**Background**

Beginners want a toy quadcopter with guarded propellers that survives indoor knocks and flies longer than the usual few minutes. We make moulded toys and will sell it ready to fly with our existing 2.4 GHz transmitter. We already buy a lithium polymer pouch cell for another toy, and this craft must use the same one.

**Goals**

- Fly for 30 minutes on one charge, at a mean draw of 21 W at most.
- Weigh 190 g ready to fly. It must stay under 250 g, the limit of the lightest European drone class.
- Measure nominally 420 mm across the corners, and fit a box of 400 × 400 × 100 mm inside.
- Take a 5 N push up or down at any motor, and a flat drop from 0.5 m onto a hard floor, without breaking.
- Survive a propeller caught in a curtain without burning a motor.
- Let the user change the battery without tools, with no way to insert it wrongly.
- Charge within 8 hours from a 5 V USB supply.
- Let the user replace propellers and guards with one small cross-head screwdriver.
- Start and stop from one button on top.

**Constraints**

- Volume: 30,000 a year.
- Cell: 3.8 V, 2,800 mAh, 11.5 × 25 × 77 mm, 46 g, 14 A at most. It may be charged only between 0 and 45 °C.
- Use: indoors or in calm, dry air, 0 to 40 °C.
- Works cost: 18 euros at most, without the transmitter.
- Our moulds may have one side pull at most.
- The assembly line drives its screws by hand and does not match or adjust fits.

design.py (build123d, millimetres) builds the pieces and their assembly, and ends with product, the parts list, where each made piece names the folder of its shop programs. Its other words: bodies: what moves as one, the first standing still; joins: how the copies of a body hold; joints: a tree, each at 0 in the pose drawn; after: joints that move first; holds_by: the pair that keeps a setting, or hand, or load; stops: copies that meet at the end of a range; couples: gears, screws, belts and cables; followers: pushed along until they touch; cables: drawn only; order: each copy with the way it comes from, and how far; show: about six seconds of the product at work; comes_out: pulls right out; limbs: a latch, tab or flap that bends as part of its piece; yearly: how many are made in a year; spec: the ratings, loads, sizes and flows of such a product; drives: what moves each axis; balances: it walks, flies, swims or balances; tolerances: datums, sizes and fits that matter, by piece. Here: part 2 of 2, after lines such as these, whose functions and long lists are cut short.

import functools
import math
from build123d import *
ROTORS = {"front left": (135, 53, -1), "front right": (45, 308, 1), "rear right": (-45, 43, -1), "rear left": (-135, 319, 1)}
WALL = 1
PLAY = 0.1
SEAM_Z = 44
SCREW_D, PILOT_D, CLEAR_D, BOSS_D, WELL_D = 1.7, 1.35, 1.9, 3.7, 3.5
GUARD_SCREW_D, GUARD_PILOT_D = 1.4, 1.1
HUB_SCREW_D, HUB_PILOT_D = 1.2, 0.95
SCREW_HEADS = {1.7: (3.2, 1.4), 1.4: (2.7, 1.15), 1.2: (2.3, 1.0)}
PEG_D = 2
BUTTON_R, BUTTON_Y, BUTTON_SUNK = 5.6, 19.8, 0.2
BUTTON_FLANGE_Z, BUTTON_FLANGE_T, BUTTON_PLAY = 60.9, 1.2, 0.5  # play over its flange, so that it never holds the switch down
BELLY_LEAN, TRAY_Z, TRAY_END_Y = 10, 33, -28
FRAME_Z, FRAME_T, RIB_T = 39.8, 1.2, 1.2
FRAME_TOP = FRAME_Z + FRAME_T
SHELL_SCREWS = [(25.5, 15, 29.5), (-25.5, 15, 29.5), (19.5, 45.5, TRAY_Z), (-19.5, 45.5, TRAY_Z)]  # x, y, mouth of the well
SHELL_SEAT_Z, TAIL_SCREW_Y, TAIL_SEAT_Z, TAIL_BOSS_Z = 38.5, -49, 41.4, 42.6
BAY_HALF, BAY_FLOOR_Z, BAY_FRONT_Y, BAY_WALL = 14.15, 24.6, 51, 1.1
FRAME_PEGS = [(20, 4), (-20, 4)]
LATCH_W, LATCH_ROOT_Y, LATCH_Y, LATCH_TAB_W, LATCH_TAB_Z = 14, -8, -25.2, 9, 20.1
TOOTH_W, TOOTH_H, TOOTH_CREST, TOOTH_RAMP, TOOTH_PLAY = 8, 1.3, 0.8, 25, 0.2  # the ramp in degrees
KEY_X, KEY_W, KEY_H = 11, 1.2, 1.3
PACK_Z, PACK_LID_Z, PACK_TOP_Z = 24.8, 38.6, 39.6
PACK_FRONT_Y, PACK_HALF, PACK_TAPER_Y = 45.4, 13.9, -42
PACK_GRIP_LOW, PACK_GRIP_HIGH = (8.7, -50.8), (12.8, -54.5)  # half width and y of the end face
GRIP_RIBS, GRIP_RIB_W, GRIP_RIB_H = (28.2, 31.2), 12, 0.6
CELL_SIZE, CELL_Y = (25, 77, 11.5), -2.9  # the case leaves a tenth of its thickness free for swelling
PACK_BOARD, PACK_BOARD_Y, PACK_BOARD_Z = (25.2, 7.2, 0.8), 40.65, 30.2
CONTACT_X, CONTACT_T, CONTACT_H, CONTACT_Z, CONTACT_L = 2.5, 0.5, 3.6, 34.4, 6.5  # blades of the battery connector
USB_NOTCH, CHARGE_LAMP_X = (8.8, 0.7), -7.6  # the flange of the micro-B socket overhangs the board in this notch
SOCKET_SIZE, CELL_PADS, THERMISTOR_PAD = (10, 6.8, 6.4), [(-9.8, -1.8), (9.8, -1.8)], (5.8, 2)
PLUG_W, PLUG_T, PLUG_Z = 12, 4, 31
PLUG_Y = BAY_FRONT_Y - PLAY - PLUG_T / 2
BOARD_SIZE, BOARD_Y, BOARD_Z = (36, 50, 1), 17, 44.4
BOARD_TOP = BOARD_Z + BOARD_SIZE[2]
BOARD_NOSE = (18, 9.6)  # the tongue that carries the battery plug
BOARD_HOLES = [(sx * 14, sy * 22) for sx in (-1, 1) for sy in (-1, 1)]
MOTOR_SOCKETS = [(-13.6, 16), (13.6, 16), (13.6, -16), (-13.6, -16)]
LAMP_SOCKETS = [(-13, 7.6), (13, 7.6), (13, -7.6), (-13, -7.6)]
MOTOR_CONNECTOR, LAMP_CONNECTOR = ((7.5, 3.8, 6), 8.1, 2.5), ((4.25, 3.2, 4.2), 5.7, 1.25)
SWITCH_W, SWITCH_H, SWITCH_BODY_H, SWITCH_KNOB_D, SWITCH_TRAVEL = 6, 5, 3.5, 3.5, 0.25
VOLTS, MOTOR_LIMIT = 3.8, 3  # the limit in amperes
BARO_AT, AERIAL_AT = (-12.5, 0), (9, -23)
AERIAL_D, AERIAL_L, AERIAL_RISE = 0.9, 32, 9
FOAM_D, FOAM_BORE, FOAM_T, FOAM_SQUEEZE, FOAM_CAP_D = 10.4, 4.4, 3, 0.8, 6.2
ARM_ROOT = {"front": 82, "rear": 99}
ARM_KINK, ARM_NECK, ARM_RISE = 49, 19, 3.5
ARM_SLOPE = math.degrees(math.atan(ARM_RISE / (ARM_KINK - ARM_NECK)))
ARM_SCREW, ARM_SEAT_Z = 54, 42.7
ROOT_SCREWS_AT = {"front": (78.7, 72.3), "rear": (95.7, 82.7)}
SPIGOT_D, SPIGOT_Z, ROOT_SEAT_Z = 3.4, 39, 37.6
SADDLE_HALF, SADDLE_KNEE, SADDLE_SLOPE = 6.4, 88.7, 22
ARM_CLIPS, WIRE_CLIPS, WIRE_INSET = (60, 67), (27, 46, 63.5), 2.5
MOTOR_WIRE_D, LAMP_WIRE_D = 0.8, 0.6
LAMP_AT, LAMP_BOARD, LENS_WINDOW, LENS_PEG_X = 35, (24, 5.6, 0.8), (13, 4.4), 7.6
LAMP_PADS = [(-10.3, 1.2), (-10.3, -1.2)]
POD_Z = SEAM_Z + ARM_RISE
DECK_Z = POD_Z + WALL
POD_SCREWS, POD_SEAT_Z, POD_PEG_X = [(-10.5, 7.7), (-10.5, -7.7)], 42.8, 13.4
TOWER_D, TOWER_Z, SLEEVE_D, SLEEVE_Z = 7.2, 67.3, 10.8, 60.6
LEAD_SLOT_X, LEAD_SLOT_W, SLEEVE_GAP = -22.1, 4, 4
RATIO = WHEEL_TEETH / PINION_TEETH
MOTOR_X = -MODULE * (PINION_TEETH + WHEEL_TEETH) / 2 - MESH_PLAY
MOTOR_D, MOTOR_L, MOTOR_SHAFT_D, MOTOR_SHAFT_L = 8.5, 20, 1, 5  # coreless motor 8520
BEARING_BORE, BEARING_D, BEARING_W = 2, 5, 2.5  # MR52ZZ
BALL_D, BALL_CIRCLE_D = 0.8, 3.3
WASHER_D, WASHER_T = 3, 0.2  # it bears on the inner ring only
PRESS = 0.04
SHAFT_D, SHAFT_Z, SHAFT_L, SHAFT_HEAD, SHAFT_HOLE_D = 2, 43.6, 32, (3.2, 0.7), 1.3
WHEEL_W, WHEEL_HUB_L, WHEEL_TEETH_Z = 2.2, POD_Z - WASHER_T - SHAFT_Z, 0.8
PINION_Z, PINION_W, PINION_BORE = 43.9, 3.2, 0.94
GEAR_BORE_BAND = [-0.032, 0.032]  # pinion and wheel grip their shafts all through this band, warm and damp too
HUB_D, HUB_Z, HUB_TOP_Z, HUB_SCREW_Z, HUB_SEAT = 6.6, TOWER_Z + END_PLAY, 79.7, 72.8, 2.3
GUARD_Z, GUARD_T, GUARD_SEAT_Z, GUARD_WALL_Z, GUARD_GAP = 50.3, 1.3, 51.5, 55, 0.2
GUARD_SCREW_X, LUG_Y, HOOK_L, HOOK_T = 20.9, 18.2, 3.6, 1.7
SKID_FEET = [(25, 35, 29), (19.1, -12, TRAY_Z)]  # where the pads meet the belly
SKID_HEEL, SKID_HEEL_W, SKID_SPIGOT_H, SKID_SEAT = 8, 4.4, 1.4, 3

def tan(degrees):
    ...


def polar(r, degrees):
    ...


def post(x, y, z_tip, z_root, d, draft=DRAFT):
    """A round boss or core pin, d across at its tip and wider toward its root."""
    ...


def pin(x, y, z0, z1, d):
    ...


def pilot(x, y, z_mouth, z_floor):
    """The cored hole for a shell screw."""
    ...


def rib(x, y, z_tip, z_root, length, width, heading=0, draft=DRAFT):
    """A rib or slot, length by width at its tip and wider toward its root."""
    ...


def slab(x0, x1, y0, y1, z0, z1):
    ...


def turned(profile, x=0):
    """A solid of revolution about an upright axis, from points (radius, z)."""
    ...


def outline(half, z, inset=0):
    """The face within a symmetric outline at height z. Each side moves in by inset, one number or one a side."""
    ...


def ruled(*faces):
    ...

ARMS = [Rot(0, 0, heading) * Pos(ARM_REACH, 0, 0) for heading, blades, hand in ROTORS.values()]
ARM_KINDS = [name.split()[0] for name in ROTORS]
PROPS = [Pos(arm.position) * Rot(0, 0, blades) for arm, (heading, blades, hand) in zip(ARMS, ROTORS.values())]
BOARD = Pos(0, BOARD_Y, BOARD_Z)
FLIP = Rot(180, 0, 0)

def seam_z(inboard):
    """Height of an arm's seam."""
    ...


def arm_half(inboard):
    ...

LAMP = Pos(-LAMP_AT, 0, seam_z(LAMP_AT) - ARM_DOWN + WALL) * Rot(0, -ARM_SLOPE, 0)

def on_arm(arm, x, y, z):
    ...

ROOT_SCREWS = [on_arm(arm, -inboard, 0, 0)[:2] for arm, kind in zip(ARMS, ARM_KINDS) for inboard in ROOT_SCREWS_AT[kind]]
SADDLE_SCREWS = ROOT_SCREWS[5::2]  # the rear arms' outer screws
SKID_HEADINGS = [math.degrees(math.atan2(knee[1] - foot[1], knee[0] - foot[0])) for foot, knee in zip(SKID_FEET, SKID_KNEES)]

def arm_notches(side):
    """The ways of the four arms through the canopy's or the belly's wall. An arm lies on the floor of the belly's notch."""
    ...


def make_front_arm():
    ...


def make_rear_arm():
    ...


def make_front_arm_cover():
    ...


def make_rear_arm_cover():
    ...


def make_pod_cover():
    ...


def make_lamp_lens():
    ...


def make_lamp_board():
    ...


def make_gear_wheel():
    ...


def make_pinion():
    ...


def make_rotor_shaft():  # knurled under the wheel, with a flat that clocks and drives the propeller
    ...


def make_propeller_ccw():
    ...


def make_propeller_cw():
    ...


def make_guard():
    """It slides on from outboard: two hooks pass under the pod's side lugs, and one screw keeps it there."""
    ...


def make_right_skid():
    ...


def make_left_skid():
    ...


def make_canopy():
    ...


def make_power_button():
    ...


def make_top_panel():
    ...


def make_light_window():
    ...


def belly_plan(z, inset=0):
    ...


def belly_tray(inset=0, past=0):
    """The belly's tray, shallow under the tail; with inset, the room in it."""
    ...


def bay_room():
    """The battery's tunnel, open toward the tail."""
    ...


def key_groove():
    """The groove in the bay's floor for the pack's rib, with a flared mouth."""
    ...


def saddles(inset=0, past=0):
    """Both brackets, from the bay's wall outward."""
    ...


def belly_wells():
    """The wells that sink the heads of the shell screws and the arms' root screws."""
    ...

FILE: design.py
def make_belly():
    bottom, front, mouth_y, inside = BAY_FLOOR_Z - BAY_WALL, BAY_FRONT_Y + BAY_WALL, TRAY_END_Y + 0.4, belly_tray(WALL / 2)

    def web(x, y, top):
        """Ties a boss to the bay and to the outer wall."""
        return rib(math.copysign(BAY_HALF + 0.6 + 12, x), y, top, TRAY_Z + 0.3, 24, RIB_T) & inside

    with BuildPart() as bay:
        add(rib(0, (front + mouth_y) / 2, bottom, TRAY_Z + 0.5, 2 * (BAY_HALF + BAY_WALL), front - mouth_y))
        chamfer(bay.edges().group_by(Axis.Z)[0].sort_by(Axis.Y)[1:], 0.4)
        # A keel houses the groove that keys and centres the pack
        add(rib(KEY_X, (PACK_FRONT_Y + WALL + mouth_y) / 2 + 0.1, PACK_Z - KEY_H - 0.4 - WALL, bottom + 0.2, KEY_W + 2.4, PACK_FRONT_Y + WALL - mouth_y - 0.2, draft=3))
    with BuildPart() as belly:
        add([belly_tray(), bay.part])
        add([belly_tray(WALL, 1), bay_room(), key_groove()], mode=Mode.SUBTRACT)
        # Under each rear arm a saddle carries the outer root screw and the skid's heel; a cross wall stiffens it, and two ribs tie it to the bay
        add([bracket - inside for bracket in saddles()])
        add(saddles(WALL, 1), mode=Mode.SUBTRACT)
        for arm in ARMS[2:]:
            add(arm * rib(-SADDLE_KNEE - 0.8, 0, FRAME_Z, TRAY_Z + 0.3, RIB_T, 2 * SADDLE_HALF - 1.4, draft=0.6))
            ties = [arm * rib(-SADDLE_KNEE - 10, side * (SADDLE_HALF - 0.8), FRAME_Z, TRAY_Z + 0.3, 20, RIB_T, draft=0.6) for side in (1, -1)]
            add([(tie & inside) - slab(-BAY_HALF - 0.7, BAY_HALF + 0.7, -60, 60, BAY_FLOOR_Z, SEAM_Z) for tie in ties])
        add(slab(-40, 40, TRAY_END_Y + 1.3, 0, FRAME_Z, SEAM_Z) & belly_tray(WALL + 0.05, 1), mode=Mode.SUBTRACT)
        # Wells for the shell screws; the pair at the waist stands out below the tray
        for x, y, mouth in SHELL_SCREWS:
            add(post(x, y, FRAME_Z, TRAY_Z + 0.5, WELL_D + 2))
            if mouth < TRAY_Z:
                add(post(x, y, mouth, TRAY_Z + 0.5, WELL_D + 2.4))
            add(pin(x, y, mouth - 1, FRAME_Z, CLEAR_D), mode=Mode.SUBTRACT)
        add(post(0, TAIL_SCREW_Y, TAIL_BOSS_Z, FRAME_Z + 0.5, WELL_D + 2))
        add(pin(0, TAIL_SCREW_Y, FRAME_Z, TAIL_BOSS_Z, CLEAR_D), mode=Mode.SUBTRACT)
        # Each arm's two spigots stand in the sockets of two pillars, and are screwed down there
        for x, y in ROOT_SCREWS:
            if (x, y) in SADDLE_SCREWS:
                add(post(x, y, FRAME_TOP, TRAY_Z + 0.3, WELL_D + 2.4) & saddles(WALL / 2, 1)[x < 0])
            else:
                pillar = post(x, y, FRAME_Z, TRAY_Z + 0.3, WELL_D + 2.1)
                add(pillar & inside if y > 0 else pillar - bay_room())
        for arm, (x, y) in zip(ARMS, ROOT_SCREWS[:4:2]):  # a web ties the front pillars to the wall, and another to the bay
            add((arm * rib(-ROOT_SCREWS_AT["front"][1], 0, FRAME_Z - 0.4, TRAY_Z + 0.3, 12, RIB_T)) & inside)
            add(rib((x + math.copysign(BAY_HALF + 0.6, x)) / 2, y, FRAME_Z - 0.4, TRAY_Z + 0.3, abs(x) - BAY_HALF - 0.6, RIB_T))
        # Bosses, spigots and heel ribs for the skids
        for side in (1, -1):
            for (x, y, z), heading in zip(SKID_FEET, SKID_HEADINGS):
                top = max(z + 6.6, TRAY_Z + 4)
                add(post(side * x, y, top, TRAY_Z + 0.3, BOSS_D) & inside)
                if z < TRAY_Z:
                    dx, dy = polar(SKID_HEEL / 2, heading)
                    add([web(side * x, y, top - 0.4), post(side * x, y, z, TRAY_Z + 0.5, BOSS_D + 1), rib(side * (x + dx), y + dy, z, TRAY_Z + 0.5, SKID_HEEL, 1.6, side * heading)])
                add(post(side * x, y, z - SKID_SPIGOT_H, z + 0.3, SPIGOT_D, 4))
                add(pilot(side * x, y, z - SKID_SPIGOT_H, z + 5.6), mode=Mode.SUBTRACT)
        # Ribs on the bay's walls carry the frame under the board's posts, and two pegs locate it
        for x, y in BOARD_HOLES:
            start, end = (y + BOARD_Y - 3 if y > 0 else TRAY_END_Y + 0.6), y + BOARD_Y + 3
            add(rib(math.copysign(BAY_HALF + 0.95, x), (start + end) / 2, FRAME_Z, TRAY_Z + 0.3, RIB_T, end - start, draft=0.6))
        for x, y in FRAME_PEGS:
            add([post(x, y, FRAME_Z, TRAY_Z + 0.3, PEG_D + 0.6), pin(x, y, FRAME_Z, FRAME_TOP, PEG_D), post(x, y, FRAME_TOP + 0.6, FRAME_TOP, PEG_D - 1.2, 45)])
        for x, y in ROOT_SCREWS:
            add([pin(x, y, TRAY_Z - 1, SPIGOT_Z, CLEAR_D), post(x, y, SPIGOT_Z, FRAME_TOP, SPIGOT_D + PLAY, 2)], mode=Mode.SUBTRACT)
        add(belly_wells(), mode=Mode.SUBTRACT)
        # Pocket for the battery plug: two cheeks that centre it, with lips that stop the pack
        cheek, lips = PLUG_W / 2 + 0.8, PACK_FRONT_Y + 0.75
        for side in (1, -1):
            add(rib(side * cheek, (lips + BAY_FRONT_Y) / 2 + 0.05, FRAME_Z - 5, BAY_FLOOR_Z - 0.5, RIB_T, BAY_FRONT_Y - lips + 0.9, draft=0.6))
            add(rib(side * (cheek - 1), lips, FRAME_Z - 5, BAY_FLOOR_Z - 0.5, 2.6, RIB_T, draft=0.6))
        # The battery's latch: a tongue of the floor, whose window catches the pack's tooth square. A thumb on its tab frees the pack
        for side in (1, -1):
            add(slab(side * (LATCH_W + 1.2) / 2 - 0.6, side * (LATCH_W + 1.2) / 2 + 0.6, TRAY_END_Y - 1, LATCH_ROOT_Y, bottom - 1, BAY_FLOOR_Z + 1), mode=Mode.SUBTRACT)
        add(slab(-TOOTH_W / 2 - 0.4, TOOTH_W / 2 + 0.4, LATCH_Y, LATCH_Y + 4.6, bottom - 1, BAY_FLOOR_Z + 1), mode=Mode.SUBTRACT)
        add(rib(0, mouth_y + 0.8, LATCH_TAB_Z, bottom + 0.2, LATCH_TAB_W, 1.2))
        with BuildSketch(Plane.XY.offset(bottom)):  # vents under the battery
            with Locations((-2, 19)):
                with GridLocations(0, 7, 1, 7):
                    SlotOverall(19, 4.4)
        extrude(amount=BAY_WALL, mode=Mode.SUBTRACT)
        with BuildSketch(Plane.XY.offset(FRAME_Z)):  # windows lighten the floor over the battery's tail
            with Locations((0, -37.5)):
                with GridLocations(13, 0, 2, 1):
                    RectangleRounded(10, 14, 2)
        extrude(amount=FRAME_T, mode=Mode.SUBTRACT)
        add(arm_notches(-1), mode=Mode.SUBTRACT)
    return belly.part


def make_frame():
    with BuildPart() as frame:
        extrude(belly_plan(FRAME_Z, WALL + 0.3), FRAME_T, dir=(0, 0, 1))
        add(slab(-40, 40, -70, TRAY_END_Y + 1.5, FRAME_Z, FRAME_TOP), mode=Mode.SUBTRACT)
        with BuildSketch(Plane.XY.offset(FRAME_Z)):
            with Locations((0, 5)):
                with GridLocations(0, 14, 1, 4):
                    RectangleRounded(20, 11, 2)
            with Locations((-17.5, 25), (17.5, 25)):
                RectangleRounded(9, 15, 2)
            with Locations((0, PLUG_Y + 4)):  # open to the nose: the battery plug and its blades come down through it
                RectangleRounded(30, 19, 2)
                RectangleRounded(7.4, 26.4, 1)
            with Locations(*[(x, y) for x, y, mouth in SHELL_SCREWS]):
                Circle(CLEAR_D / 2)
            with Locations(*[at for at in ROOT_SCREWS if at not in SADDLE_SCREWS]):
                Circle((SPIGOT_D + 0.3) / 2)
            with Locations(*[(x + math.copysign(2, x), y) for x, y in ROOT_SCREWS[1:4:2]]):  # the front arms' outer spigots stand in notches
                Rectangle(4, SPIGOT_D - 0.4)
            with Locations(*FRAME_PEGS):
                Circle((PEG_D + PLAY) / 2)
        extrude(amount=FRAME_T, mode=Mode.SUBTRACT)
        for x, y in BOARD_HOLES:
            add(post(x, y + BOARD_Y, BOARD_Z, FRAME_TOP, BOSS_D))
            add(pilot(x, y + BOARD_Y, BOARD_Z, FRAME_Z), mode=Mode.SUBTRACT)
    return frame.part


def flight_board_outline():
    """Corners x, y and radius."""
    a, b, (nose_w, nose_l) = BOARD_SIZE[0] / 2, BOARD_SIZE[1] / 2, BOARD_NOSE
    right = [(a, -b, 2), (a, b, 2), (nose_w / 2, b, 1), (nose_w / 2, b + nose_l, 2)]
    return [*right, *[(-x, y, r) for x, y, r in right[::-1]]]


def rounded_polygon(corners):
    with BuildSketch() as plan:
        Polygon(*[(x, y) for x, y, r in corners], align=None)
        for x, y, r in corners:
            if r:
                fillet(plan.vertices().sort_by_distance((x, y, 0))[0], r)
    return plan.sketch


def make_flight_board():
    with BuildPart() as board:
        with BuildSketch():
            add(rounded_polygon(flight_board_outline()))
            with Locations(*BOARD_HOLES):
                Circle(CLEAR_D / 2, mode=Mode.SUBTRACT)
        extrude(amount=BOARD_SIZE[2])
    return board.part


def make_barometer_foam():  # an open-cell ring round the sensor, which breathes through it; the canopy's cap shuts its top
    with BuildPart() as foam:
        with BuildSketch():
            Circle(FOAM_D / 2)
            Circle(FOAM_BORE / 2, mode=Mode.SUBTRACT)
        extrude(amount=FOAM_T)
    return foam.part


# ---- Battery pack
def pack_plan(z, inset=0):
    """The pack's outline: it has draft, and narrows to the grip at its tail."""
    share = (z - PACK_Z) / (PACK_LID_Z - PACK_Z)
    grip_x, grip_y = (low + (high - low) * share for low, high in zip(PACK_GRIP_LOW, PACK_GRIP_HIGH))
    lean = (PACK_LID_Z - z) * tan(0.6)
    half = [(0, PACK_FRONT_Y - lean, 0), (PACK_HALF - lean, PACK_FRONT_Y - lean, 1.5 - inset), (PACK_HALF - lean, PACK_TAPER_Y, 3), (grip_x, grip_y, 1.5 - inset), (0, grip_y, 0)]
    return outline(half, z, inset)


def pack_room(past=1):
    return ruled(pack_plan(PACK_Z + WALL, WALL), pack_plan(PACK_LID_Z + past, WALL))


def pack_ports():
    """Openings in the pack's front wall: two funnels for the blades, a mouth for a micro-B USB plug, and a window for the charging lamp."""
    y0, y1 = PACK_FRONT_Y - 1.3, PACK_FRONT_Y + 1
    funnels = [Pos(x, y0, CONTACT_Z) * Rot(-90, 0, 0) * rib(0, 0, 0, y1 - y0, CONTACT_T + 0.3, CONTACT_H + 0.6, draft=20) for x in (-CONTACT_X, CONTACT_X)]
    return [*funnels, slab(-4.2, 4.2, y0, y1, PACK_BOARD_Z - 3.1, PACK_BOARD_Z), slab(CHARGE_LAMP_X - 0.9, CHARGE_LAMP_X + 0.9, y0, y1, PACK_BOARD_Z - 1.4, PACK_BOARD_Z)]


def make_battery_case():
    with BuildPart() as case:
        add(ruled(pack_plan(PACK_Z, 0.5), pack_plan(PACK_Z + 0.5), pack_plan(PACK_LID_Z)))
        # Ribs across the grip
        lean = (PACK_GRIP_HIGH[1] - PACK_GRIP_LOW[1]) / (PACK_LID_Z - PACK_Z)
        for z in GRIP_RIBS:
            add(rib(0, PACK_GRIP_LOW[1] + lean * (z - PACK_Z), z, z + 2.6, GRIP_RIB_W, 2 * GRIP_RIB_H))
        add(pack_room(), mode=Mode.SUBTRACT)
        # Ledges and back stops for the pack's board, and fences at both ends of the cell
        back = PACK_BOARD_Y - PACK_BOARD[1] / 2
        for side in (1, -1):
            add(rib(side * 12.3, PACK_BOARD_Y + 3.2, PACK_BOARD_Z, PACK_Z + 0.5, 2, 1.4))
            add(rib(side * 12.3, PACK_BOARD_Y - 2.4, PACK_BOARD_Z, PACK_Z + 0.5, 2, 3))
            add(rib(side * 12.3, back - 0.55, PACK_BOARD_Z + 2, PACK_Z + 0.5, 2, 0.9, draft=0.6))
        add(rib(0, CELL_Y - CELL_SIZE[1] / 2 - 0.8, PACK_Z + 6, PACK_Z + 0.5, 16, WALL))
        add(rib(0, back - 0.7, PACK_LID_Z - 1, PACK_Z + 0.5, SOCKET_SIZE[0] + 2, WALL, draft=0.55))
        # Under the closed floor: the latch's tooth, and an off-centre rib that lets the pack in one way only
        with BuildSketch(Plane.YZ):
            catch, crest = LATCH_Y + TOOTH_PLAY, PACK_Z - TOOTH_H
            Polygon((catch, PACK_Z), (catch, crest), (catch + TOOTH_CREST, crest), (catch + TOOTH_CREST + TOOTH_H / tan(TOOTH_RAMP), PACK_Z), align=None)
        extrude(amount=TOOTH_W / 2, both=True)
        with BuildSketch(Plane.XY.offset(PACK_Z)):
            with Locations((KEY_X, 0)):
                SlotOverall(-2 * PACK_TAPER_Y + 4, KEY_W, rotation=90)
        extrude(amount=-KEY_H)
        add(pack_ports(), mode=Mode.SUBTRACT)
    return case.part


def make_battery_lid():
    with BuildPart() as lid:
        extrude(pack_plan(PACK_LID_Z), PACK_TOP_Z - PACK_LID_Z, dir=(0, 0, 1))
        chamfer(lid.faces().sort_by(Axis.Z)[-1].edges(), 0.3)
        # Tongues locate it for welding, and two posts hold the board down
        front, back = PACK_FRONT_Y - WALL, PACK_GRIP_HIGH[1] + WALL
        add([rib(0, front - 0.6, PACK_LID_Z - 0.8, PACK_LID_Z, 18, WALL), rib(0, back + 0.85, PACK_LID_Z - 0.8, PACK_LID_Z, 18, WALL)])
        for side in (1, -1):
            add(rib(side * (PACK_HALF - WALL - 0.6), PACK_BOARD_Y, PACK_LID_Z - 0.8, PACK_LID_Z, WALL, 4))
            add(post(side * 11.4, PACK_BOARD_Y + 1.6, PACK_BOARD_Z + PACK_BOARD[2], PACK_LID_Z, 1.6))
    return lid.part


def pack_board_outline():
    """Corners x, y and radius."""
    a, b, (notch_w, notch_l) = PACK_BOARD[0] / 2, PACK_BOARD[1] / 2, USB_NOTCH
    right = [(a, -b, 0.8), (a, b, 0.8), (notch_w / 2, b, 0), (notch_w / 2, b - notch_l, 0.5)]
    return [*right, *[(-x, y, r) for x, y, r in right[::-1]]]


def make_pack_board():
    with BuildPart() as board:
        extrude(rounded_polygon(pack_board_outline()), PACK_BOARD[2], dir=(0, 0, 1))
    return board.part


# ---- Bought parts
def make_screw(d, length):
    """A pan-head thread-forming screw with a cross recess."""
    head_d, head_h = SCREW_HEADS[d]
    with BuildPart() as screw:
        add(turned([(0, -length), (0.09 * d, -length), (d / 2, 0.8 * d - length), (d / 2, 0), (head_d / 2, 0), (head_d / 2, 0.58 * head_h), (0.34 * head_d, head_h), (0, head_h)]))
        add([rib(0, 0, head_h / 2, head_h, 0.4 * head_d, 0.1 * head_d, heading, 8) for heading in (0, 90)], mode=Mode.SUBTRACT)
    return screw.part


def make_motor_can():
    with BuildPart() as can:
        add(pin(0, 0, -MOTOR_L, 0, MOTOR_D))
        fillet(can.edges().group_by(Axis.Z)[-1], 0.4)
        add(pin(0, 0, 0, 0.5, 3))  # front bearing
        add([pin(0, 0, -MOTOR_L, 0.4 - MOTOR_L, MOTOR_D - 1), pin(0, 0, 2 - MOTOR_L, 0.5, MOTOR_SHAFT_D + 0.06)], mode=Mode.SUBTRACT)
    return can.part


def make_motor_shaft():  # its end has a straight knurl for the pinion
    with BuildPart() as shaft:
        add(pin(0, 0, 3 - MOTOR_L, MOTOR_SHAFT_L, MOTOR_SHAFT_D))
        chamfer(shaft.edges().group_by(Axis.Z)[-1], 0.1)
    return shaft.part


def make_ring(bore, outside, width):
    with BuildPart() as ring:
        add(pin(0, 0, 0, width, outside))
        add(pin(0, 0, 0, width, bore), mode=Mode.SUBTRACT)
    return ring.part


def make_outer_ring():
    with BuildPart() as ring:
        add(make_ring(WASHER_D + PLAY, BEARING_D, BEARING_W))
        with Locations((0, 0, BEARING_W / 2)):
            Torus(BALL_CIRCLE_D / 2, BALL_D / 2)
    return ring.part


def make_inner_ring():  # the balls hold it by its raceway
    with BuildPart() as ring:
        add(make_ring(BEARING_BORE, WASHER_D, BEARING_W))
        with Locations((0, 0, BEARING_W / 2)):
            Torus(BALL_CIRCLE_D / 2, BALL_D / 2 + PLAY / 2, mode=Mode.SUBTRACT)
    return ring.part


def make_cell():
    with BuildPart() as cell:
        Box(*CELL_SIZE, align=(Align.CENTER, Align.CENTER, Align.MIN))
        fillet(cell.edges().filter_by(Axis.Y), 2)
    return cell.part


def make_battery_plug():
    """The aircraft's half of the battery connector. It hangs under the flight board, and its two pointed blades face -y."""
    with BuildPart() as plug:
        Box(PLUG_W, PLUG_T, BOARD_Z - PLUG_Z, align=(Align.CENTER, Align.CENTER, Align.MIN))
        chamfer(plug.edges().group_by(Axis.Z)[0], 0.6)
        with Locations(*[(x, -(PLUG_T + CONTACT_L) / 2, CONTACT_Z - PLUG_Z) for x in (-CONTACT_X, CONTACT_X)]):
            Box(CONTACT_T, CONTACT_L, CONTACT_H)
        chamfer(plug.edges().group_by(Axis.Y)[0], 0.2)
    return plug.part


def make_battery_socket():
    """The pack's half: two slots with flared mouths."""
    z = CONTACT_Z - PACK_BOARD_Z - PACK_BOARD[2]
    with BuildPart() as socket:
        Box(*SOCKET_SIZE, align=(Align.CENTER, Align.CENTER, Align.MIN))
        for x in (-CONTACT_X, CONTACT_X):
            with Locations((x, 1, z)):
                Box(CONTACT_T, SOCKET_SIZE[1], CONTACT_H + 0.6, mode=Mode.SUBTRACT)
            add(Pos(x, SOCKET_SIZE[1] / 2 - 1, z) * Rot(-90, 0, 0) * rib(0, 0, 0, 1, CONTACT_T, CONTACT_H + 0.6, draft=20), mode=Mode.SUBTRACT)
    return socket.part


def make_socket(connector):
    """A two-pole board socket with a keyway in its +y wall."""
    (length, width, height), mated, pitch = connector
    with BuildPart() as socket:
        Box(length, width, height, align=(Align.CENTER, Align.CENTER, Align.MIN))
        add([slab(0.5 - length / 2, length / 2 - 0.5, 0.5 - width / 2, width / 2 - 0.5, 1.2, height), slab(-pitch / 2, pitch / 2, 0, width / 2, 1.2, height)], mode=Mode.SUBTRACT)
    return socket.part


def make_plug(connector):
    (length, width, height), mated, pitch = connector
    with BuildPart() as plug:
        x, y = (size / 2 - 0.5 + PRESS / 2 for size in (length, width))
        add([slab(-x, x, -y, y, 1.2, mated), slab(0.1 - pitch / 2, pitch / 2 - 0.1, 0, width / 2, 1.6, mated)])
        add(slab(-length / 2, length / 2, -width / 2, width / 2, mated - 0.8, mated))
    return plug.part


def make_switch_body():
    with BuildPart() as body:
        Box(SWITCH_W, SWITCH_W, SWITCH_BODY_H, align=(Align.CENTER, Align.CENTER, Align.MIN))
        add([slab(-4.5, 4.5, y - 0.35, y + 0.35, 0, 0.3) for y in (-2.25, 2.25)])  # terminals
        add(pin(0, 0, SWITCH_BODY_H - 0.8 - SWITCH_TRAVEL, SWITCH_BODY_H, SWITCH_KNOB_D + 0.1), mode=Mode.SUBTRACT)
    return body.part


def make_switch_knob():
    with BuildPart() as knob:
        add(pin(0, 0, SWITCH_BODY_H - 0.8, SWITCH_H, SWITCH_KNOB_D))
        chamfer(knob.edges().group_by(Axis.Z)[-1], 0.15)
    return knob.part


def make_aerial():
    """A quarter wave of insulated wire that stands up from the board and bends toward +x."""
    with BuildPart() as aerial:
        with BuildLine(Plane.XZ) as way:
            FilletPolyline((0, 0), (0, AERIAL_RISE), (AERIAL_L - AERIAL_RISE, AERIAL_RISE), radius=3)
        with BuildSketch():
            Circle(AERIAL_D / 2)
        sweep(path=way.line)
    return aerial.part


MOTOR = Pos(MOTOR_X, 0, DECK_Z) * FLIP
BEARINGS = [arm * Pos(0, 0, z) for arm in ARMS for z in (POD_Z, TOWER_Z - BEARING_W)]
LAMP_BOARD_AT = LAMP * Pos(0, 0, WALL + LAMP_BOARD[2]) * FLIP
PACK_BOARD_AT = Pos(0, PACK_BOARD_Y, PACK_BOARD_Z + PACK_BOARD[2]) * Rot(0, 180, 0)
SWITCH = Pos(0, BUTTON_Y, BOARD_TOP)


def on_board(x, y):
    """The place of a part on the flight board; those of the right side are turned round, so that plus is outboard."""
    return Pos(x, y + BOARD_Y, BOARD_TOP) * Rot(0, 0, 180 * (x > 0))


if __name__ == "__main__":
    front_arm, rear_arm, front_cover, rear_cover = make_front_arm(), make_rear_arm(), make_front_arm_cover(), make_rear_arm_cover()
    pod_cover, guard, lens, lamp_board = make_pod_cover(), make_guard(), make_lamp_lens(), make_lamp_board()
    propeller_cw, propeller_ccw = make_propeller_cw(), make_propeller_ccw()
    wheel, pinion, shaft, can, motor_shaft = make_gear_wheel(), make_pinion(), make_rotor_shaft(), make_motor_can(), make_motor_shaft()
    outer_ring, inner_ring = make_outer_ring(), make_inner_ring()
    washer = make_ring(SHAFT_D + 0.05, WASHER_D, WASHER_T)
    motor_socket, motor_plug, lamp_socket, lamp_plug = make_socket(MOTOR_CONNECTOR), make_plug(MOTOR_CONNECTOR), make_socket(LAMP_CONNECTOR), make_plug(LAMP_CONNECTOR)
    screw_5, screw_6, screw_8, screw_10 = (make_screw(SCREW_D, length) for length in (5, 6, 8, 10))
    guard_screw, hub_screw = make_screw(GUARD_SCREW_D, 4), make_screw(HUB_SCREW_D, 5)
    assembly = Compound(children=[
        Location() * make_frame(),  # Frame-1
        Location() * make_belly(),  # Belly-1
        Location() * make_canopy(),  # Canopy-1
        Location() * make_top_panel(),  # Top panel-1
        Location() * make_power_button(),  # Power button-1
        Location() * make_light_window(),  # Light window-1
        Location() * make_right_skid(),  # Right skid-1
        Location() * make_left_skid(),  # Left skid-1
        *[arm * front_arm for arm in ARMS[:2]],  # Front arm
        *[arm * rear_arm for arm in ARMS[2:]],  # Rear arm
        *[arm * front_cover for arm in ARMS[:2]],  # Front arm cover
        *[arm * rear_cover for arm in ARMS[2:]],  # Rear arm cover
        *[arm * pod_cover for arm in ARMS],  # Pod cover
        *[arm * guard for arm in ARMS],  # Guard
        *[arm * LAMP * lens for arm in ARMS],  # Lamp lens
        *[arm * LAMP_BOARD_AT * lamp_board for arm in ARMS],  # Lamp board
        *[arm * MOTOR * can for arm in ARMS],  # Motor can
        *[arm * MOTOR * motor_shaft for arm in ARMS],  # Motor shaft
        *[arm * Pos(MOTOR_X, 0, PINION_Z) * pinion for arm in ARMS],  # Pinion
        *[arm * Pos(0, 0, SHAFT_Z) * wheel for arm in ARMS],  # Gear wheel
        *[place * Pos(0, 0, SHAFT_Z) * shaft for place in PROPS],  # Rotor shaft
        *[place * outer_ring for place in BEARINGS],  # Bearing outer ring
        *[place * inner_ring for place in BEARINGS],  # Bearing inner ring
        *[arm * Pos(0, 0, POD_Z - WASHER_T) * washer for arm in ARMS],  # Thrust washer
        *[place * propeller_cw for place in PROPS[::2]],  # Propeller CW
        *[place * propeller_ccw for place in PROPS[1::2]],  # Propeller CCW
        BOARD * make_flight_board(),  # Flight board-1
        on_board(*BARO_AT) * make_barometer_foam(),  # Barometer foam-1
        on_board(*AERIAL_AT) * Rot(0, 0, 70) * make_aerial(),  # Aerial-1
        SWITCH * make_switch_body(),  # Power switch body-1
        SWITCH * make_switch_knob(),  # Power switch knob-1
        *[on_board(x, y) * motor_socket for x, y in MOTOR_SOCKETS],  # Motor socket
        *[on_board(x, y) * motor_plug for x, y in MOTOR_SOCKETS],  # Motor plug
        *[on_board(x, y) * lamp_socket for x, y in LAMP_SOCKETS],  # Lamp socket
        *[on_board(x, y) * lamp_plug for x, y in LAMP_SOCKETS],  # Lamp plug
        Pos(0, PLUG_Y, PLUG_Z) * make_battery_plug(),  # Battery plug-1
        Location() * make_battery_case(),  # Battery case-1
        Location() * make_battery_lid(),  # Battery lid-1
        Pos(0, CELL_Y, PACK_Z + WALL) * make_cell(),  # Cell-1
        PACK_BOARD_AT * make_pack_board(),  # Pack board-1
        Pos(0, PACK_BOARD_Y, PACK_BOARD_Z + PACK_BOARD[2]) * make_battery_socket(),  # Battery socket-1
        *[arm * Pos(x, y, POD_SEAT_Z) * FLIP * screw_10 for arm in ARMS for x, y in POD_SCREWS],  # Pod screw
        *[arm * Pos(-ARM_SCREW, 0, ARM_SEAT_Z) * FLIP * screw_5 for arm in ARMS],  # Arm screw
        *[Pos(x, y, ROOT_SEAT_Z) * FLIP * screw_8 for x, y in ROOT_SCREWS],  # Root screw
        *[on_board(x, y) * screw_5 for x, y in BOARD_HOLES],  # Board screw
        *[Pos(x, y, SHELL_SEAT_Z) * FLIP * screw_6 for x, y, mouth in SHELL_SCREWS],  # Shell screw
        Pos(0, TAIL_SCREW_Y, TAIL_SEAT_Z) * FLIP * screw_6,  # Shell screw-5
        *[Pos(side * x, y, z - SKID_SEAT) * FLIP * screw_8 for side in (1, -1) for x, y, z in SKID_FEET],  # Skid screw
        *[arm * Pos(GUARD_SCREW_X, 0, GUARD_SEAT_Z) * guard_screw for arm in ARMS],  # Guard screw
        *[place * Pos(0, -HUB_SEAT, HUB_SCREW_Z) * Rot(90, 0, 0) * hub_screw for place in PROPS],  # Hub screw
    ])


# ---- The product
UP, DOWN = [0, 0, 1], [0, 0, -1]
GREY, BLACK, ORANGE = "#57524e plastic", "#1c1c1e plastic", "#f0560f plastic"
ARM_COPIES = ["Front arm-1", "Front arm-2", "Rear arm-1", "Rear arm-2"]
COVER_COPIES = [name.replace("arm", "arm cover") for name in ARM_COPIES]
PROP_COPIES = ["Propeller CW-1", "Propeller CCW-1", "Propeller CW-2", "Propeller CCW-2"]
NUMBERED = list(enumerate(ROTORS, 1))
MOTOR_NAME = "coreless motor 8.5 x 20, knurled shaft 1, 3.7 V, 46000 rpm"
BEARING_NAME = "ball bearing MR52ZZ, 2 x 5 x 2.5"
SWITCH_NAME = "tactile switch 6 x 6 x 5, surface mount, 2.6 N"
PACK_TRAVEL, LATCH_ANGLE = 76, 6


def copies(name, count=4):
    return [f"{name}-{k}" for k in range(1, count + 1)]


def made(folder, material, finish):
    return {"folder": folder, "material": material, "finish": finish}


def bought(name, material, finish, grams):
    return {"bought": name, "material": material, "finish": finish, "grams": grams}


def put(names, way, travel):
    return {"put": [names] if isinstance(names, str) else names, "from": way, "travel": travel}


def arm_steps(k, name):
    """One arm is built on the bench with its drive and its lamp. The motor's plug goes ahead of it through the slot, and its leads are clipped in before the underside closes."""
    rings = lambda n: [f"Bearing outer ring-{n}", f"Bearing inner ring-{n}"]
    slope = list((Rot(0, 0, ROTORS[name][0]) * Rot(0, -ARM_SLOPE, 0) * Pos(0, 0, 1)).position)
    return [
        {"group": f"{name} motor", "steps": [{"put": [f"Motor can-{k}", f"Motor shaft-{k}"]}, put(f"Pinion-{k}", DOWN, 6)]},
        {"group": f"{name} spindle", "steps": [{"put": [f"Rotor shaft-{k}"]}, put(f"Gear wheel-{k}", UP, 34), put(f"Thrust washer-{k}", UP, 30)]},
        {"group": f"{name} underside", "steps": [{"put": [COVER_COPIES[k - 1]]}, put(f"Lamp lens-{k}", slope, 8), put(f"Lamp board-{k}", slope, 8)]},
        {"group": f"{name} arm", "steps": [
            {"put": [ARM_COPIES[k - 1]]}, put(rings(2 * k - 1), DOWN, 8), put(rings(2 * k), UP, 5), put(f"@{name} motor", UP, 26), put(f"@{name} spindle", DOWN, 36),
            put(f"Pod cover-{k}", UP, 30), put(f"@{name} underside", DOWN, 10), put([f"Pod screw-{2 * k - 1}", f"Pod screw-{2 * k}", f"Arm screw-{k}"], DOWN, 15)]}]

def lead(d, colour, points, first, last, body="airframe"):
    """A wire through points, which leaves along first and arrives along last."""
    points = [Vector(p) for p in points]
    ways = [Vector(first), *[(b - a).normalized() + (c - b).normalized() for a, b, c in zip(points, points[1:], points[2:])], Vector(last)]
    return {"d": d, "finish": f"{colour} pvc", "through": [[body, [round(v, 2) for v in p], [round(v, 3) for v in way.normalized()]] for p, way in zip(points, ways)]}


def arm_leads(k):
    """Motor and lamp pairs of one arm, one wire of each on either side of the bosses, up to their plugs on the flight board."""
    arm, kind, hand = ARMS[k], ARM_KINDS[k], list(ROTORS.values())[k][2]
    root, fore, right = ARM_ROOT[kind], (1 if kind == "front" else -1), math.copysign(1, MOTOR_SOCKETS[k][0])
    leads = []
    for side in (1, -1):
        pole = -side * fore * right  # 1 is the outboard pin, plus
        along = lambda at, z, inset=WIRE_INSET: on_arm(arm, -at, side * (arm_half(at) - inset), seam_z(at) + z)
        stations = [*ROOT_SCREWS_AT[kind][::-1], root]
        rear = DECK_Z + MOTOR_L - 0.4
        down = [(MOTOR_X - 0.4, side * 0.55, rear), (MOTOR_X - 3.2, side * 0.55, rear + 1.1), (MOTOR_X - 5.3, side * 0.55, rear + 0.9), (-19, side * 0.55, rear - 2), (-20.3, side * 0.55, POD_Z + 8), (LEAD_SLOT_X + 1.3, side * 0.6, POD_Z + 4.6), (-23.4, side * 1.8, POD_Z + 2.5)]
        x, y = MOTOR_SOCKETS[k]
        x, y, z = x + right * pole * MOTOR_CONNECTOR[2] / 2, y + BOARD_Y, BOARD_TOP + MOTOR_CONNECTOR[1]
        climb = [on_arm(arm, -root - 4, side * 1.5, SEAM_Z + 6), (x + 3 * right * (fore > 0), y - 5.5, z + 3), (x, y - 2, z + 3.4), (x, y, z)]
        colour = (("red", "blue") if hand < 0 else ("white", "black"))[pole < 0]
        run = [*[along(at, 3.1) for at in sorted((*WIRE_CLIPS, ARM_SCREW))], *[along(at, 2) for at in stations]]
        leads.append(lead(MOTOR_WIRE_D, colour, [*[on_arm(arm, *p) for p in down], *run, *climb], Vector(on_arm(arm, -1, 0, 1)) - Vector(on_arm(arm, 0, 0, 0)), DOWN))
        pole = -side
        pad = (arm * LAMP_BOARD_AT * Pos(*LAMP_PADS[pole < 0], 0)).position
        x, y = LAMP_SOCKETS[k]
        x, y, z = x + right * pole * LAMP_CONNECTOR[2] / 2, y + BOARD_Y, BOARD_TOP + LAMP_CONNECTOR[1]
        if fore > 0:
            climb = [on_arm(arm, -root - 4, side * 1.5, SEAM_Z + 4), (x + 4.5 * right, y - pole, z + 2), (x + 1.6 * right, y - 0.4 * pole, z + 2.6), (x, y, z)]
        else:
            climb = [on_arm(arm, -root - 9, side * 0.8, SEAM_Z + 4), (x - 7.5 * right, y - 13, z), (x - 4.5 * right, y - 3, z + 3), (x - 1.5 * right, y - 0.5, z + 2.6), (x, y, z)]
        run = [on_arm(arm, -ARM_KINK + 1, side * 2.2, SEAM_Z + 1.4), *[along(at, 1.2, WIRE_INSET + 0.4) for at in (ARM_SCREW, *ARM_CLIPS)], *[along(at, 1.2) for at in stations]]
        leads.append(lead(LAMP_WIRE_D, "red" if pole > 0 else "black", [pad, *run, *climb], UP, DOWN))
    return leads


def cell_leads():
    """Plus, minus and the thermistor's lead, from the cell's end to the pack board."""
    end, top = CELL_Y + CELL_SIZE[1] / 2, PACK_BOARD_Z + PACK_BOARD[2]
    leads = [lead(1.4, colour, [(x, end, top + 4.6), (x, PACK_BOARD_Y + y, top)], (0, 1, 0), DOWN, "battery") for (x, y), colour in zip(CELL_PADS, ("red", "black"))]
    x, y = THERMISTOR_PAD
    return [*leads, lead(LAMP_WIRE_D, "yellow", [(x + 1.4, end, top + 4.6), (x, PACK_BOARD_Y + y, top)], (0, 1, 0), DOWN, "battery")]


product = {
    "name": "Geared quadcopter with rotor guards, 420 mm",
    "yearly": 30000,
    "pieces": {
        "Frame": made("frame", "ABS", GREY),
        "Belly": made("belly", "ABS", GREY),
        "Canopy": made("canopy", "ABS", "#26272a plastic"),
        "Top panel": made("top_panel", "ABS", "#f07d0a plastic"),
        "Power button": made("power_button", "ABS", "#f07d0a plastic"),
        "Light window": made("light_window", "PC", "#f2e4d4 plastic"),
        "Right skid": made("right_skid", "PP", ORANGE),
        "Left skid": made("left_skid", "PP", ORANGE),
        "Front arm": made("front_arm", "ABS", GREY),
        "Rear arm": made("rear_arm", "ABS", GREY),
        "Front arm cover": made("front_arm_cover", "ABS", GREY),
        "Rear arm cover": made("rear_arm_cover", "ABS", GREY),
        "Pod cover": made("pod_cover", "ABS", GREY),
        "Guard": made("guard", "PP", BLACK),
        "Lamp lens": made("lamp_lens", "PC", "clear"),
        "Lamp board": made("lamp_board", "FR4", "white"),
        "Pinion": made("pinion", "PA6", "white plastic"),
        "Gear wheel": made("gear_wheel", "acetal (POM)", "white plastic"),
        "Rotor shaft": made("rotor_shaft", "stainless steel 304", "steel"),
        "Propeller CW": made("propeller_cw", "PP", "#242426 plastic"),
        "Propeller CCW": made("propeller_ccw", "PP", "#242426 plastic"),
        "Flight board": made("flight_board", "FR4", "green"),
        "Barometer foam": made("barometer_foam", "foam", "black foam"),
        "Battery case": made("battery_case", "ABS", "#3c3a39 plastic"),
        "Battery lid": made("battery_lid", "ABS", "#3c3a39 plastic"),
        "Pack board": made("pack_board", "FR4", "green"),
        "Motor can": bought(MOTOR_NAME, "steel, nickel plated", "nickel", 5.07),
        "Motor shaft": bought(MOTOR_NAME, "stainless steel", "steel", 0.18),
        "Bearing outer ring": bought(BEARING_NAME, "bearing steel", "steel", 0.11),
        "Bearing inner ring": bought(BEARING_NAME, "bearing steel", "steel", 0.08),
        "Thrust washer": bought("shim washer 2 x 3 x 0.2", "stainless steel", "steel", 0.006),
        "Power switch body": bought(SWITCH_NAME, "pa6", "black plastic", 0.25),
        "Power switch knob": bought(SWITCH_NAME, "pom", "grey plastic", 0.03),
        "Motor socket": bought("connector socket JST B2B-EH-A, 2 poles, 3 A", "pa6", "white plastic", 0.15),
        "Motor plug": bought("connector plug JST EHR-2, 2 poles, 3 A", "pa6", "white plastic", 0.1),
        "Lamp socket": bought("connector socket Molex PicoBlade 53047, 2 poles, 1 A", "pa6", "white plastic", 0.05),
        "Lamp plug": bought("connector plug Molex PicoBlade 51021, 2 poles, 1 A", "pa6", "white plastic", 0.04),
        "Aerial": bought("wire antenna 2.4 GHz, 31 mm, insulated", "copper, pvc", "white plastic", 0.05),
        "Battery plug": bought("battery connector, male, right-angle board mount, 2 blades at 5 mm, 12 A", "pa6, brass", "black plastic", 1),
        "Battery socket": bought("battery connector, female, surface mount, 2 sprung contacts at 5 mm, 12 A", "pa9t, phosphor bronze", "black plastic", 0.6),
        "Cell": bought("lithium polymer pouch cell 11.5 x 25 x 77, 3.8 V, 2800 mAh, 5 C, with protection board and 10k thermistor", "foil pouch, lithium polymer", "silver foil", 46),
        "Pod screw": {"bought": "TAPPING 1.7x10"},
        "Arm screw": {"bought": "TAPPING 1.7x5"},
        "Root screw": {"bought": "TAPPING 1.7x8"},
        "Board screw": {"bought": "TAPPING 1.7x5"},
        "Shell screw": {"bought": "TAPPING 1.7x6"},
        "Skid screw": {"bought": "TAPPING 1.7x8"},
        "Guard screw": {"bought": "TAPPING 1.4x4"},
        "Hub screw": {"bought": "TAPPING 1.2x5"},
    },
    "bodies": {
        "airframe": ["Frame-1"],
        **{f"{name} rotor": [PROP_COPIES[k - 1], f"Rotor shaft-{k}", f"Gear wheel-{k}", f"Hub screw-{k}", f"Thrust washer-{k}",
                             f"Bearing inner ring-{2 * k - 1}", f"Bearing inner ring-{2 * k}"] for k, name in NUMBERED},
        **{f"{name} armature": [f"Motor shaft-{k}", f"Pinion-{k}"] for k, name in NUMBERED},
        "battery": ["Battery case-1", "Battery lid-1", "Cell-1", "Pack board-1", "Battery socket-1"],
        "button": ["Power button-1"],
        "switch knob": ["Power switch knob-1"],
    },
    "joins": [
        ["Top panel-1", "Canopy-1", "glue"], ["Light window-1", "Canopy-1", "glue"],
        ["Barometer foam-1", "Flight board-1", "glue"], ["Power switch body-1", "Flight board-1", "solder"], ["Aerial-1", "Flight board-1", "solder"], ["Battery plug-1", "Flight board-1", "solder"],
        ["Battery lid-1", "Battery case-1", "weld"], ["Cell-1", "Battery case-1", "glue"], ["Battery socket-1", "Pack board-1", "solder"],
        *[join for k, name in NUMBERED for join in (
            [f"Motor can-{k}", ARM_COPIES[k - 1], "press"], [f"Pinion-{k}", f"Motor shaft-{k}", "press"], [f"Gear wheel-{k}", f"Rotor shaft-{k}", "press"],
            [f"Bearing outer ring-{2 * k - 1}", ARM_COPIES[k - 1], "press"], [f"Bearing outer ring-{2 * k}", ARM_COPIES[k - 1], "press"],
            [f"Motor socket-{k}", "Flight board-1", "solder"], [f"Lamp socket-{k}", "Flight board-1", "solder"],
            [f"Motor plug-{k}", f"Motor socket-{k}", "press"], [f"Lamp plug-{k}", f"Lamp socket-{k}", "press"])],
    ],
    "tolerances": {
        "Pinion": {"features": [{"at": [0, 0, PINION_W / 2], "size": GEAR_BORE_BAND}]},
        "Gear wheel": {"features": [{"at": [0, 0, WHEEL_HUB_L / 2], "size": GEAR_BORE_BAND}]},
    },
    "joints": [
        *[{"name": f"{name} rotor", "type": "hinge", "on": "airframe", "moves": f"{name} rotor", "at": on_arm(ARMS[k - 1], 0, 0, TOWER_Z), "axis": UP} for k, name in NUMBERED],
        *[{"name": f"{name} motor", "type": "hinge", "on": "airframe", "moves": f"{name} armature", "at": list((ARMS[k - 1] * MOTOR).position), "axis": UP} for k, name in NUMBERED],
        {"name": "battery", "type": "slide", "on": "airframe", "moves": "battery", "at": [0, 0, PACK_BOARD_Z], "axis": [0, -1, 0], "range": [0, PACK_TRAVEL], "comes_out": True,
         "after": {"latch": LATCH_ANGLE}, "holds_by": ["latch", "Battery case-1"]},
        {"name": "switch", "type": "slide", "on": "airframe", "moves": "switch knob", "at": [0, BUTTON_Y, BOARD_TOP + SWITCH_H], "axis": DOWN, "range": [0, SWITCH_TRAVEL]},
        {"name": "power button", "type": "slide", "on": "airframe", "moves": "button", "at": [0, BUTTON_Y, BUTTON_FLANGE_Z], "axis": DOWN, "range": [-BUTTON_PLAY, SWITCH_TRAVEL]},
    ],
    "limbs": [
        {"name": "latch", "of": "Belly-1", "box": [[-LATCH_W / 2 - 0.5, TRAY_END_Y - 1, LATCH_TAB_Z - 1], [LATCH_W / 2 + 0.5, LATCH_ROOT_Y, BAY_FLOOR_Z + 0.5]],
         "at": [0, LATCH_ROOT_Y, BAY_FLOOR_Z - BAY_WALL / 2], "axis": [1, 0, 0], "range": [0, LATCH_ANGLE]},
    ],
    "stops": [{"joint": "battery", "at": 0, "between": ["Belly-1", "Battery case-1"]}],
    "followers": [{"joint": "switch", "between": ["Power switch knob-1", "Power button-1"], "toward": -1}],
    "couples": [{"follows": f"{name} motor", "drive": f"{name} rotor", "ratio": -RATIO, "between": [f"Pinion-{k}", f"Gear wheel-{k}"]} for k, name in NUMBERED],
    # The motor gives 1.5 mN m at 2.2 A and 35,000 rpm, and 2.1 mN m at the 3 A that its driver allows, which is the peak; the mesh passes 92%.
    # Hover takes 6 mN m at 4,500 rpm and 19 W in all; at 5,400 rpm the four rotors lift 295 g.
    "drives": [{"joint": f"{name} rotor", "by": [f"Motor can-{k}", f"Motor shaft-{k}"], "rated": 0.0086, "peak": 0.012, "speed": 33000, "brake": False} for k, name in NUMBERED],
    "balances": True,
    # VBAT: the cell, 3.8 V (4.35 full, 14 A allowed), 5 A in hover and 12 A at most; through the pack board and the blade connector, which is J1 of the flight board.
    # +3V0: regulator U5 on VBAT, 40 mA, for controller U1, inertial sensor U2, barometer U3 and radio U4 with its wire aerial.
    # Motors 1 to 4: MOSFETs Q1 to Q4 (25 V, rated for a 3 V gate) with flywheel diodes, sockets J3 to J6 (3 A), a 26 AWG pair in each arm. They have no brakes or encoders.
    # Current limit: a stalled motor (0.42 ohm) would draw 9 A. U1 reads each motor's shunt, R15 to R18, in every 24 kHz pulse and shortens the pulses
    # to hold 3 A; a motor that stays there for 0.5 s, at any duty, is blocked, and all four are shut off.
    # Seen from the shaft's end, the motors with red and blue leads run clockwise: they hang shaft down and drive the clockwise rotors, front left and rear right.
    # Lamps: MOSFET Q5, sockets J7 to J10, a 30 AWG pair to each lamp board, 11 mA each; the nose lamp is on the flight board.
    # Stop: the power button works SW1, which starts U5; after a press of 2 s U1 holds it on, or lets it go. With +3V0 off, pull-downs hold all MOSFETs open.
    # Charging: 5 V at the pack board's USB socket; its charger fills the cell to 4.35 V at 0.5 A in 6.5 h, only while the cell's thermistor reads
    # 0 to 45 C and for 10 h at most. A red lamp beside the socket is lit while it charges, and blinks at a fault.
    "cables": [*[wire for k in range(4) for wire in arm_leads(k)], *cell_leads()],
    "order": [
        *[step for k, name in NUMBERED for step in arm_steps(k, name)],
        {"group": "controller", "steps": [
            {"put": ["Flight board-1"]}, put(["Power switch body-1", "Power switch knob-1"], UP, 8), put(copies("Motor socket") + copies("Lamp socket"), UP, 8),
            put("Battery plug-1", DOWN, 8), put(["Barometer foam-1", "Aerial-1"], UP, 10)]},
        {"group": "upper shell", "steps": [{"put": ["Canopy-1"]}, put("Light window-1", DOWN, 22), put("Power button-1", UP, 18), put("Top panel-1", UP, 18)]},
        {"group": "pack contacts", "steps": [{"put": ["Pack board-1"]}, put("Battery socket-1", UP, 8)]},
        {"group": "pack", "steps": [{"put": ["Battery case-1"]}, put("Cell-1", UP, 15), put("@pack contacts", UP, 12), put("Battery lid-1", UP, 10)]},
        {"put": ["Belly-1"]}, put("Frame-1", UP, 8),
        *[step for k, name in NUMBERED for step in (put(f"@{name} arm", UP, 10), put([f"Root screw-{2 * k - 1}", f"Root screw-{2 * k}"], DOWN, 26))],
        put("@controller", UP, 20), put(copies("Board screw"), UP, 14), put(copies("Motor plug") + copies("Lamp plug"), UP, 10),
        put("@upper shell", UP, 20), put(copies("Shell screw", 5), DOWN, 24),
        put(["Right skid-1", "Left skid-1"], DOWN, 12), put(copies("Skid screw"), DOWN, 12),
        put(PROP_COPIES, UP, 20), *[put(f"Hub screw-{k}", [*polar(1, ROTORS[name][1] - 90), 0], 7) for k, name in NUMBERED],
        *[put(f"Guard-{k}", [*polar(1, ROTORS[name][0]), 0], 30) for k, name in NUMBERED], put(copies("Guard screw"), UP, 10),
        put("@pack", [0, -1, 0], 110),
    ],
    "show": [
        {"move": {"power button": SWITCH_TRAVEL}, "seconds": 0.4},
        {"move": {"power button": 0}, "light": True, "seconds": 0.4},
        {"move": {f"{name} rotor": hand * 360 for name, (heading, blades, hand) in ROTORS.items()}, "seconds": 1.2},
        {"move": {f"{name} rotor": hand * 2520 for name, (heading, blades, hand) in ROTORS.items()}, "seconds": 2.5, "steady": True},
        {"move": {f"{name} rotor": hand * (4320 if hand > 0 else 3600) for name, (heading, blades, hand) in ROTORS.items()}, "seconds": 1.5, "steady": True},
    ],
    "spec": {"size": [355, 350, 85], "grams": 190, "volts": VOLTS, "watts": 21, "run_hours": 0.5},
}
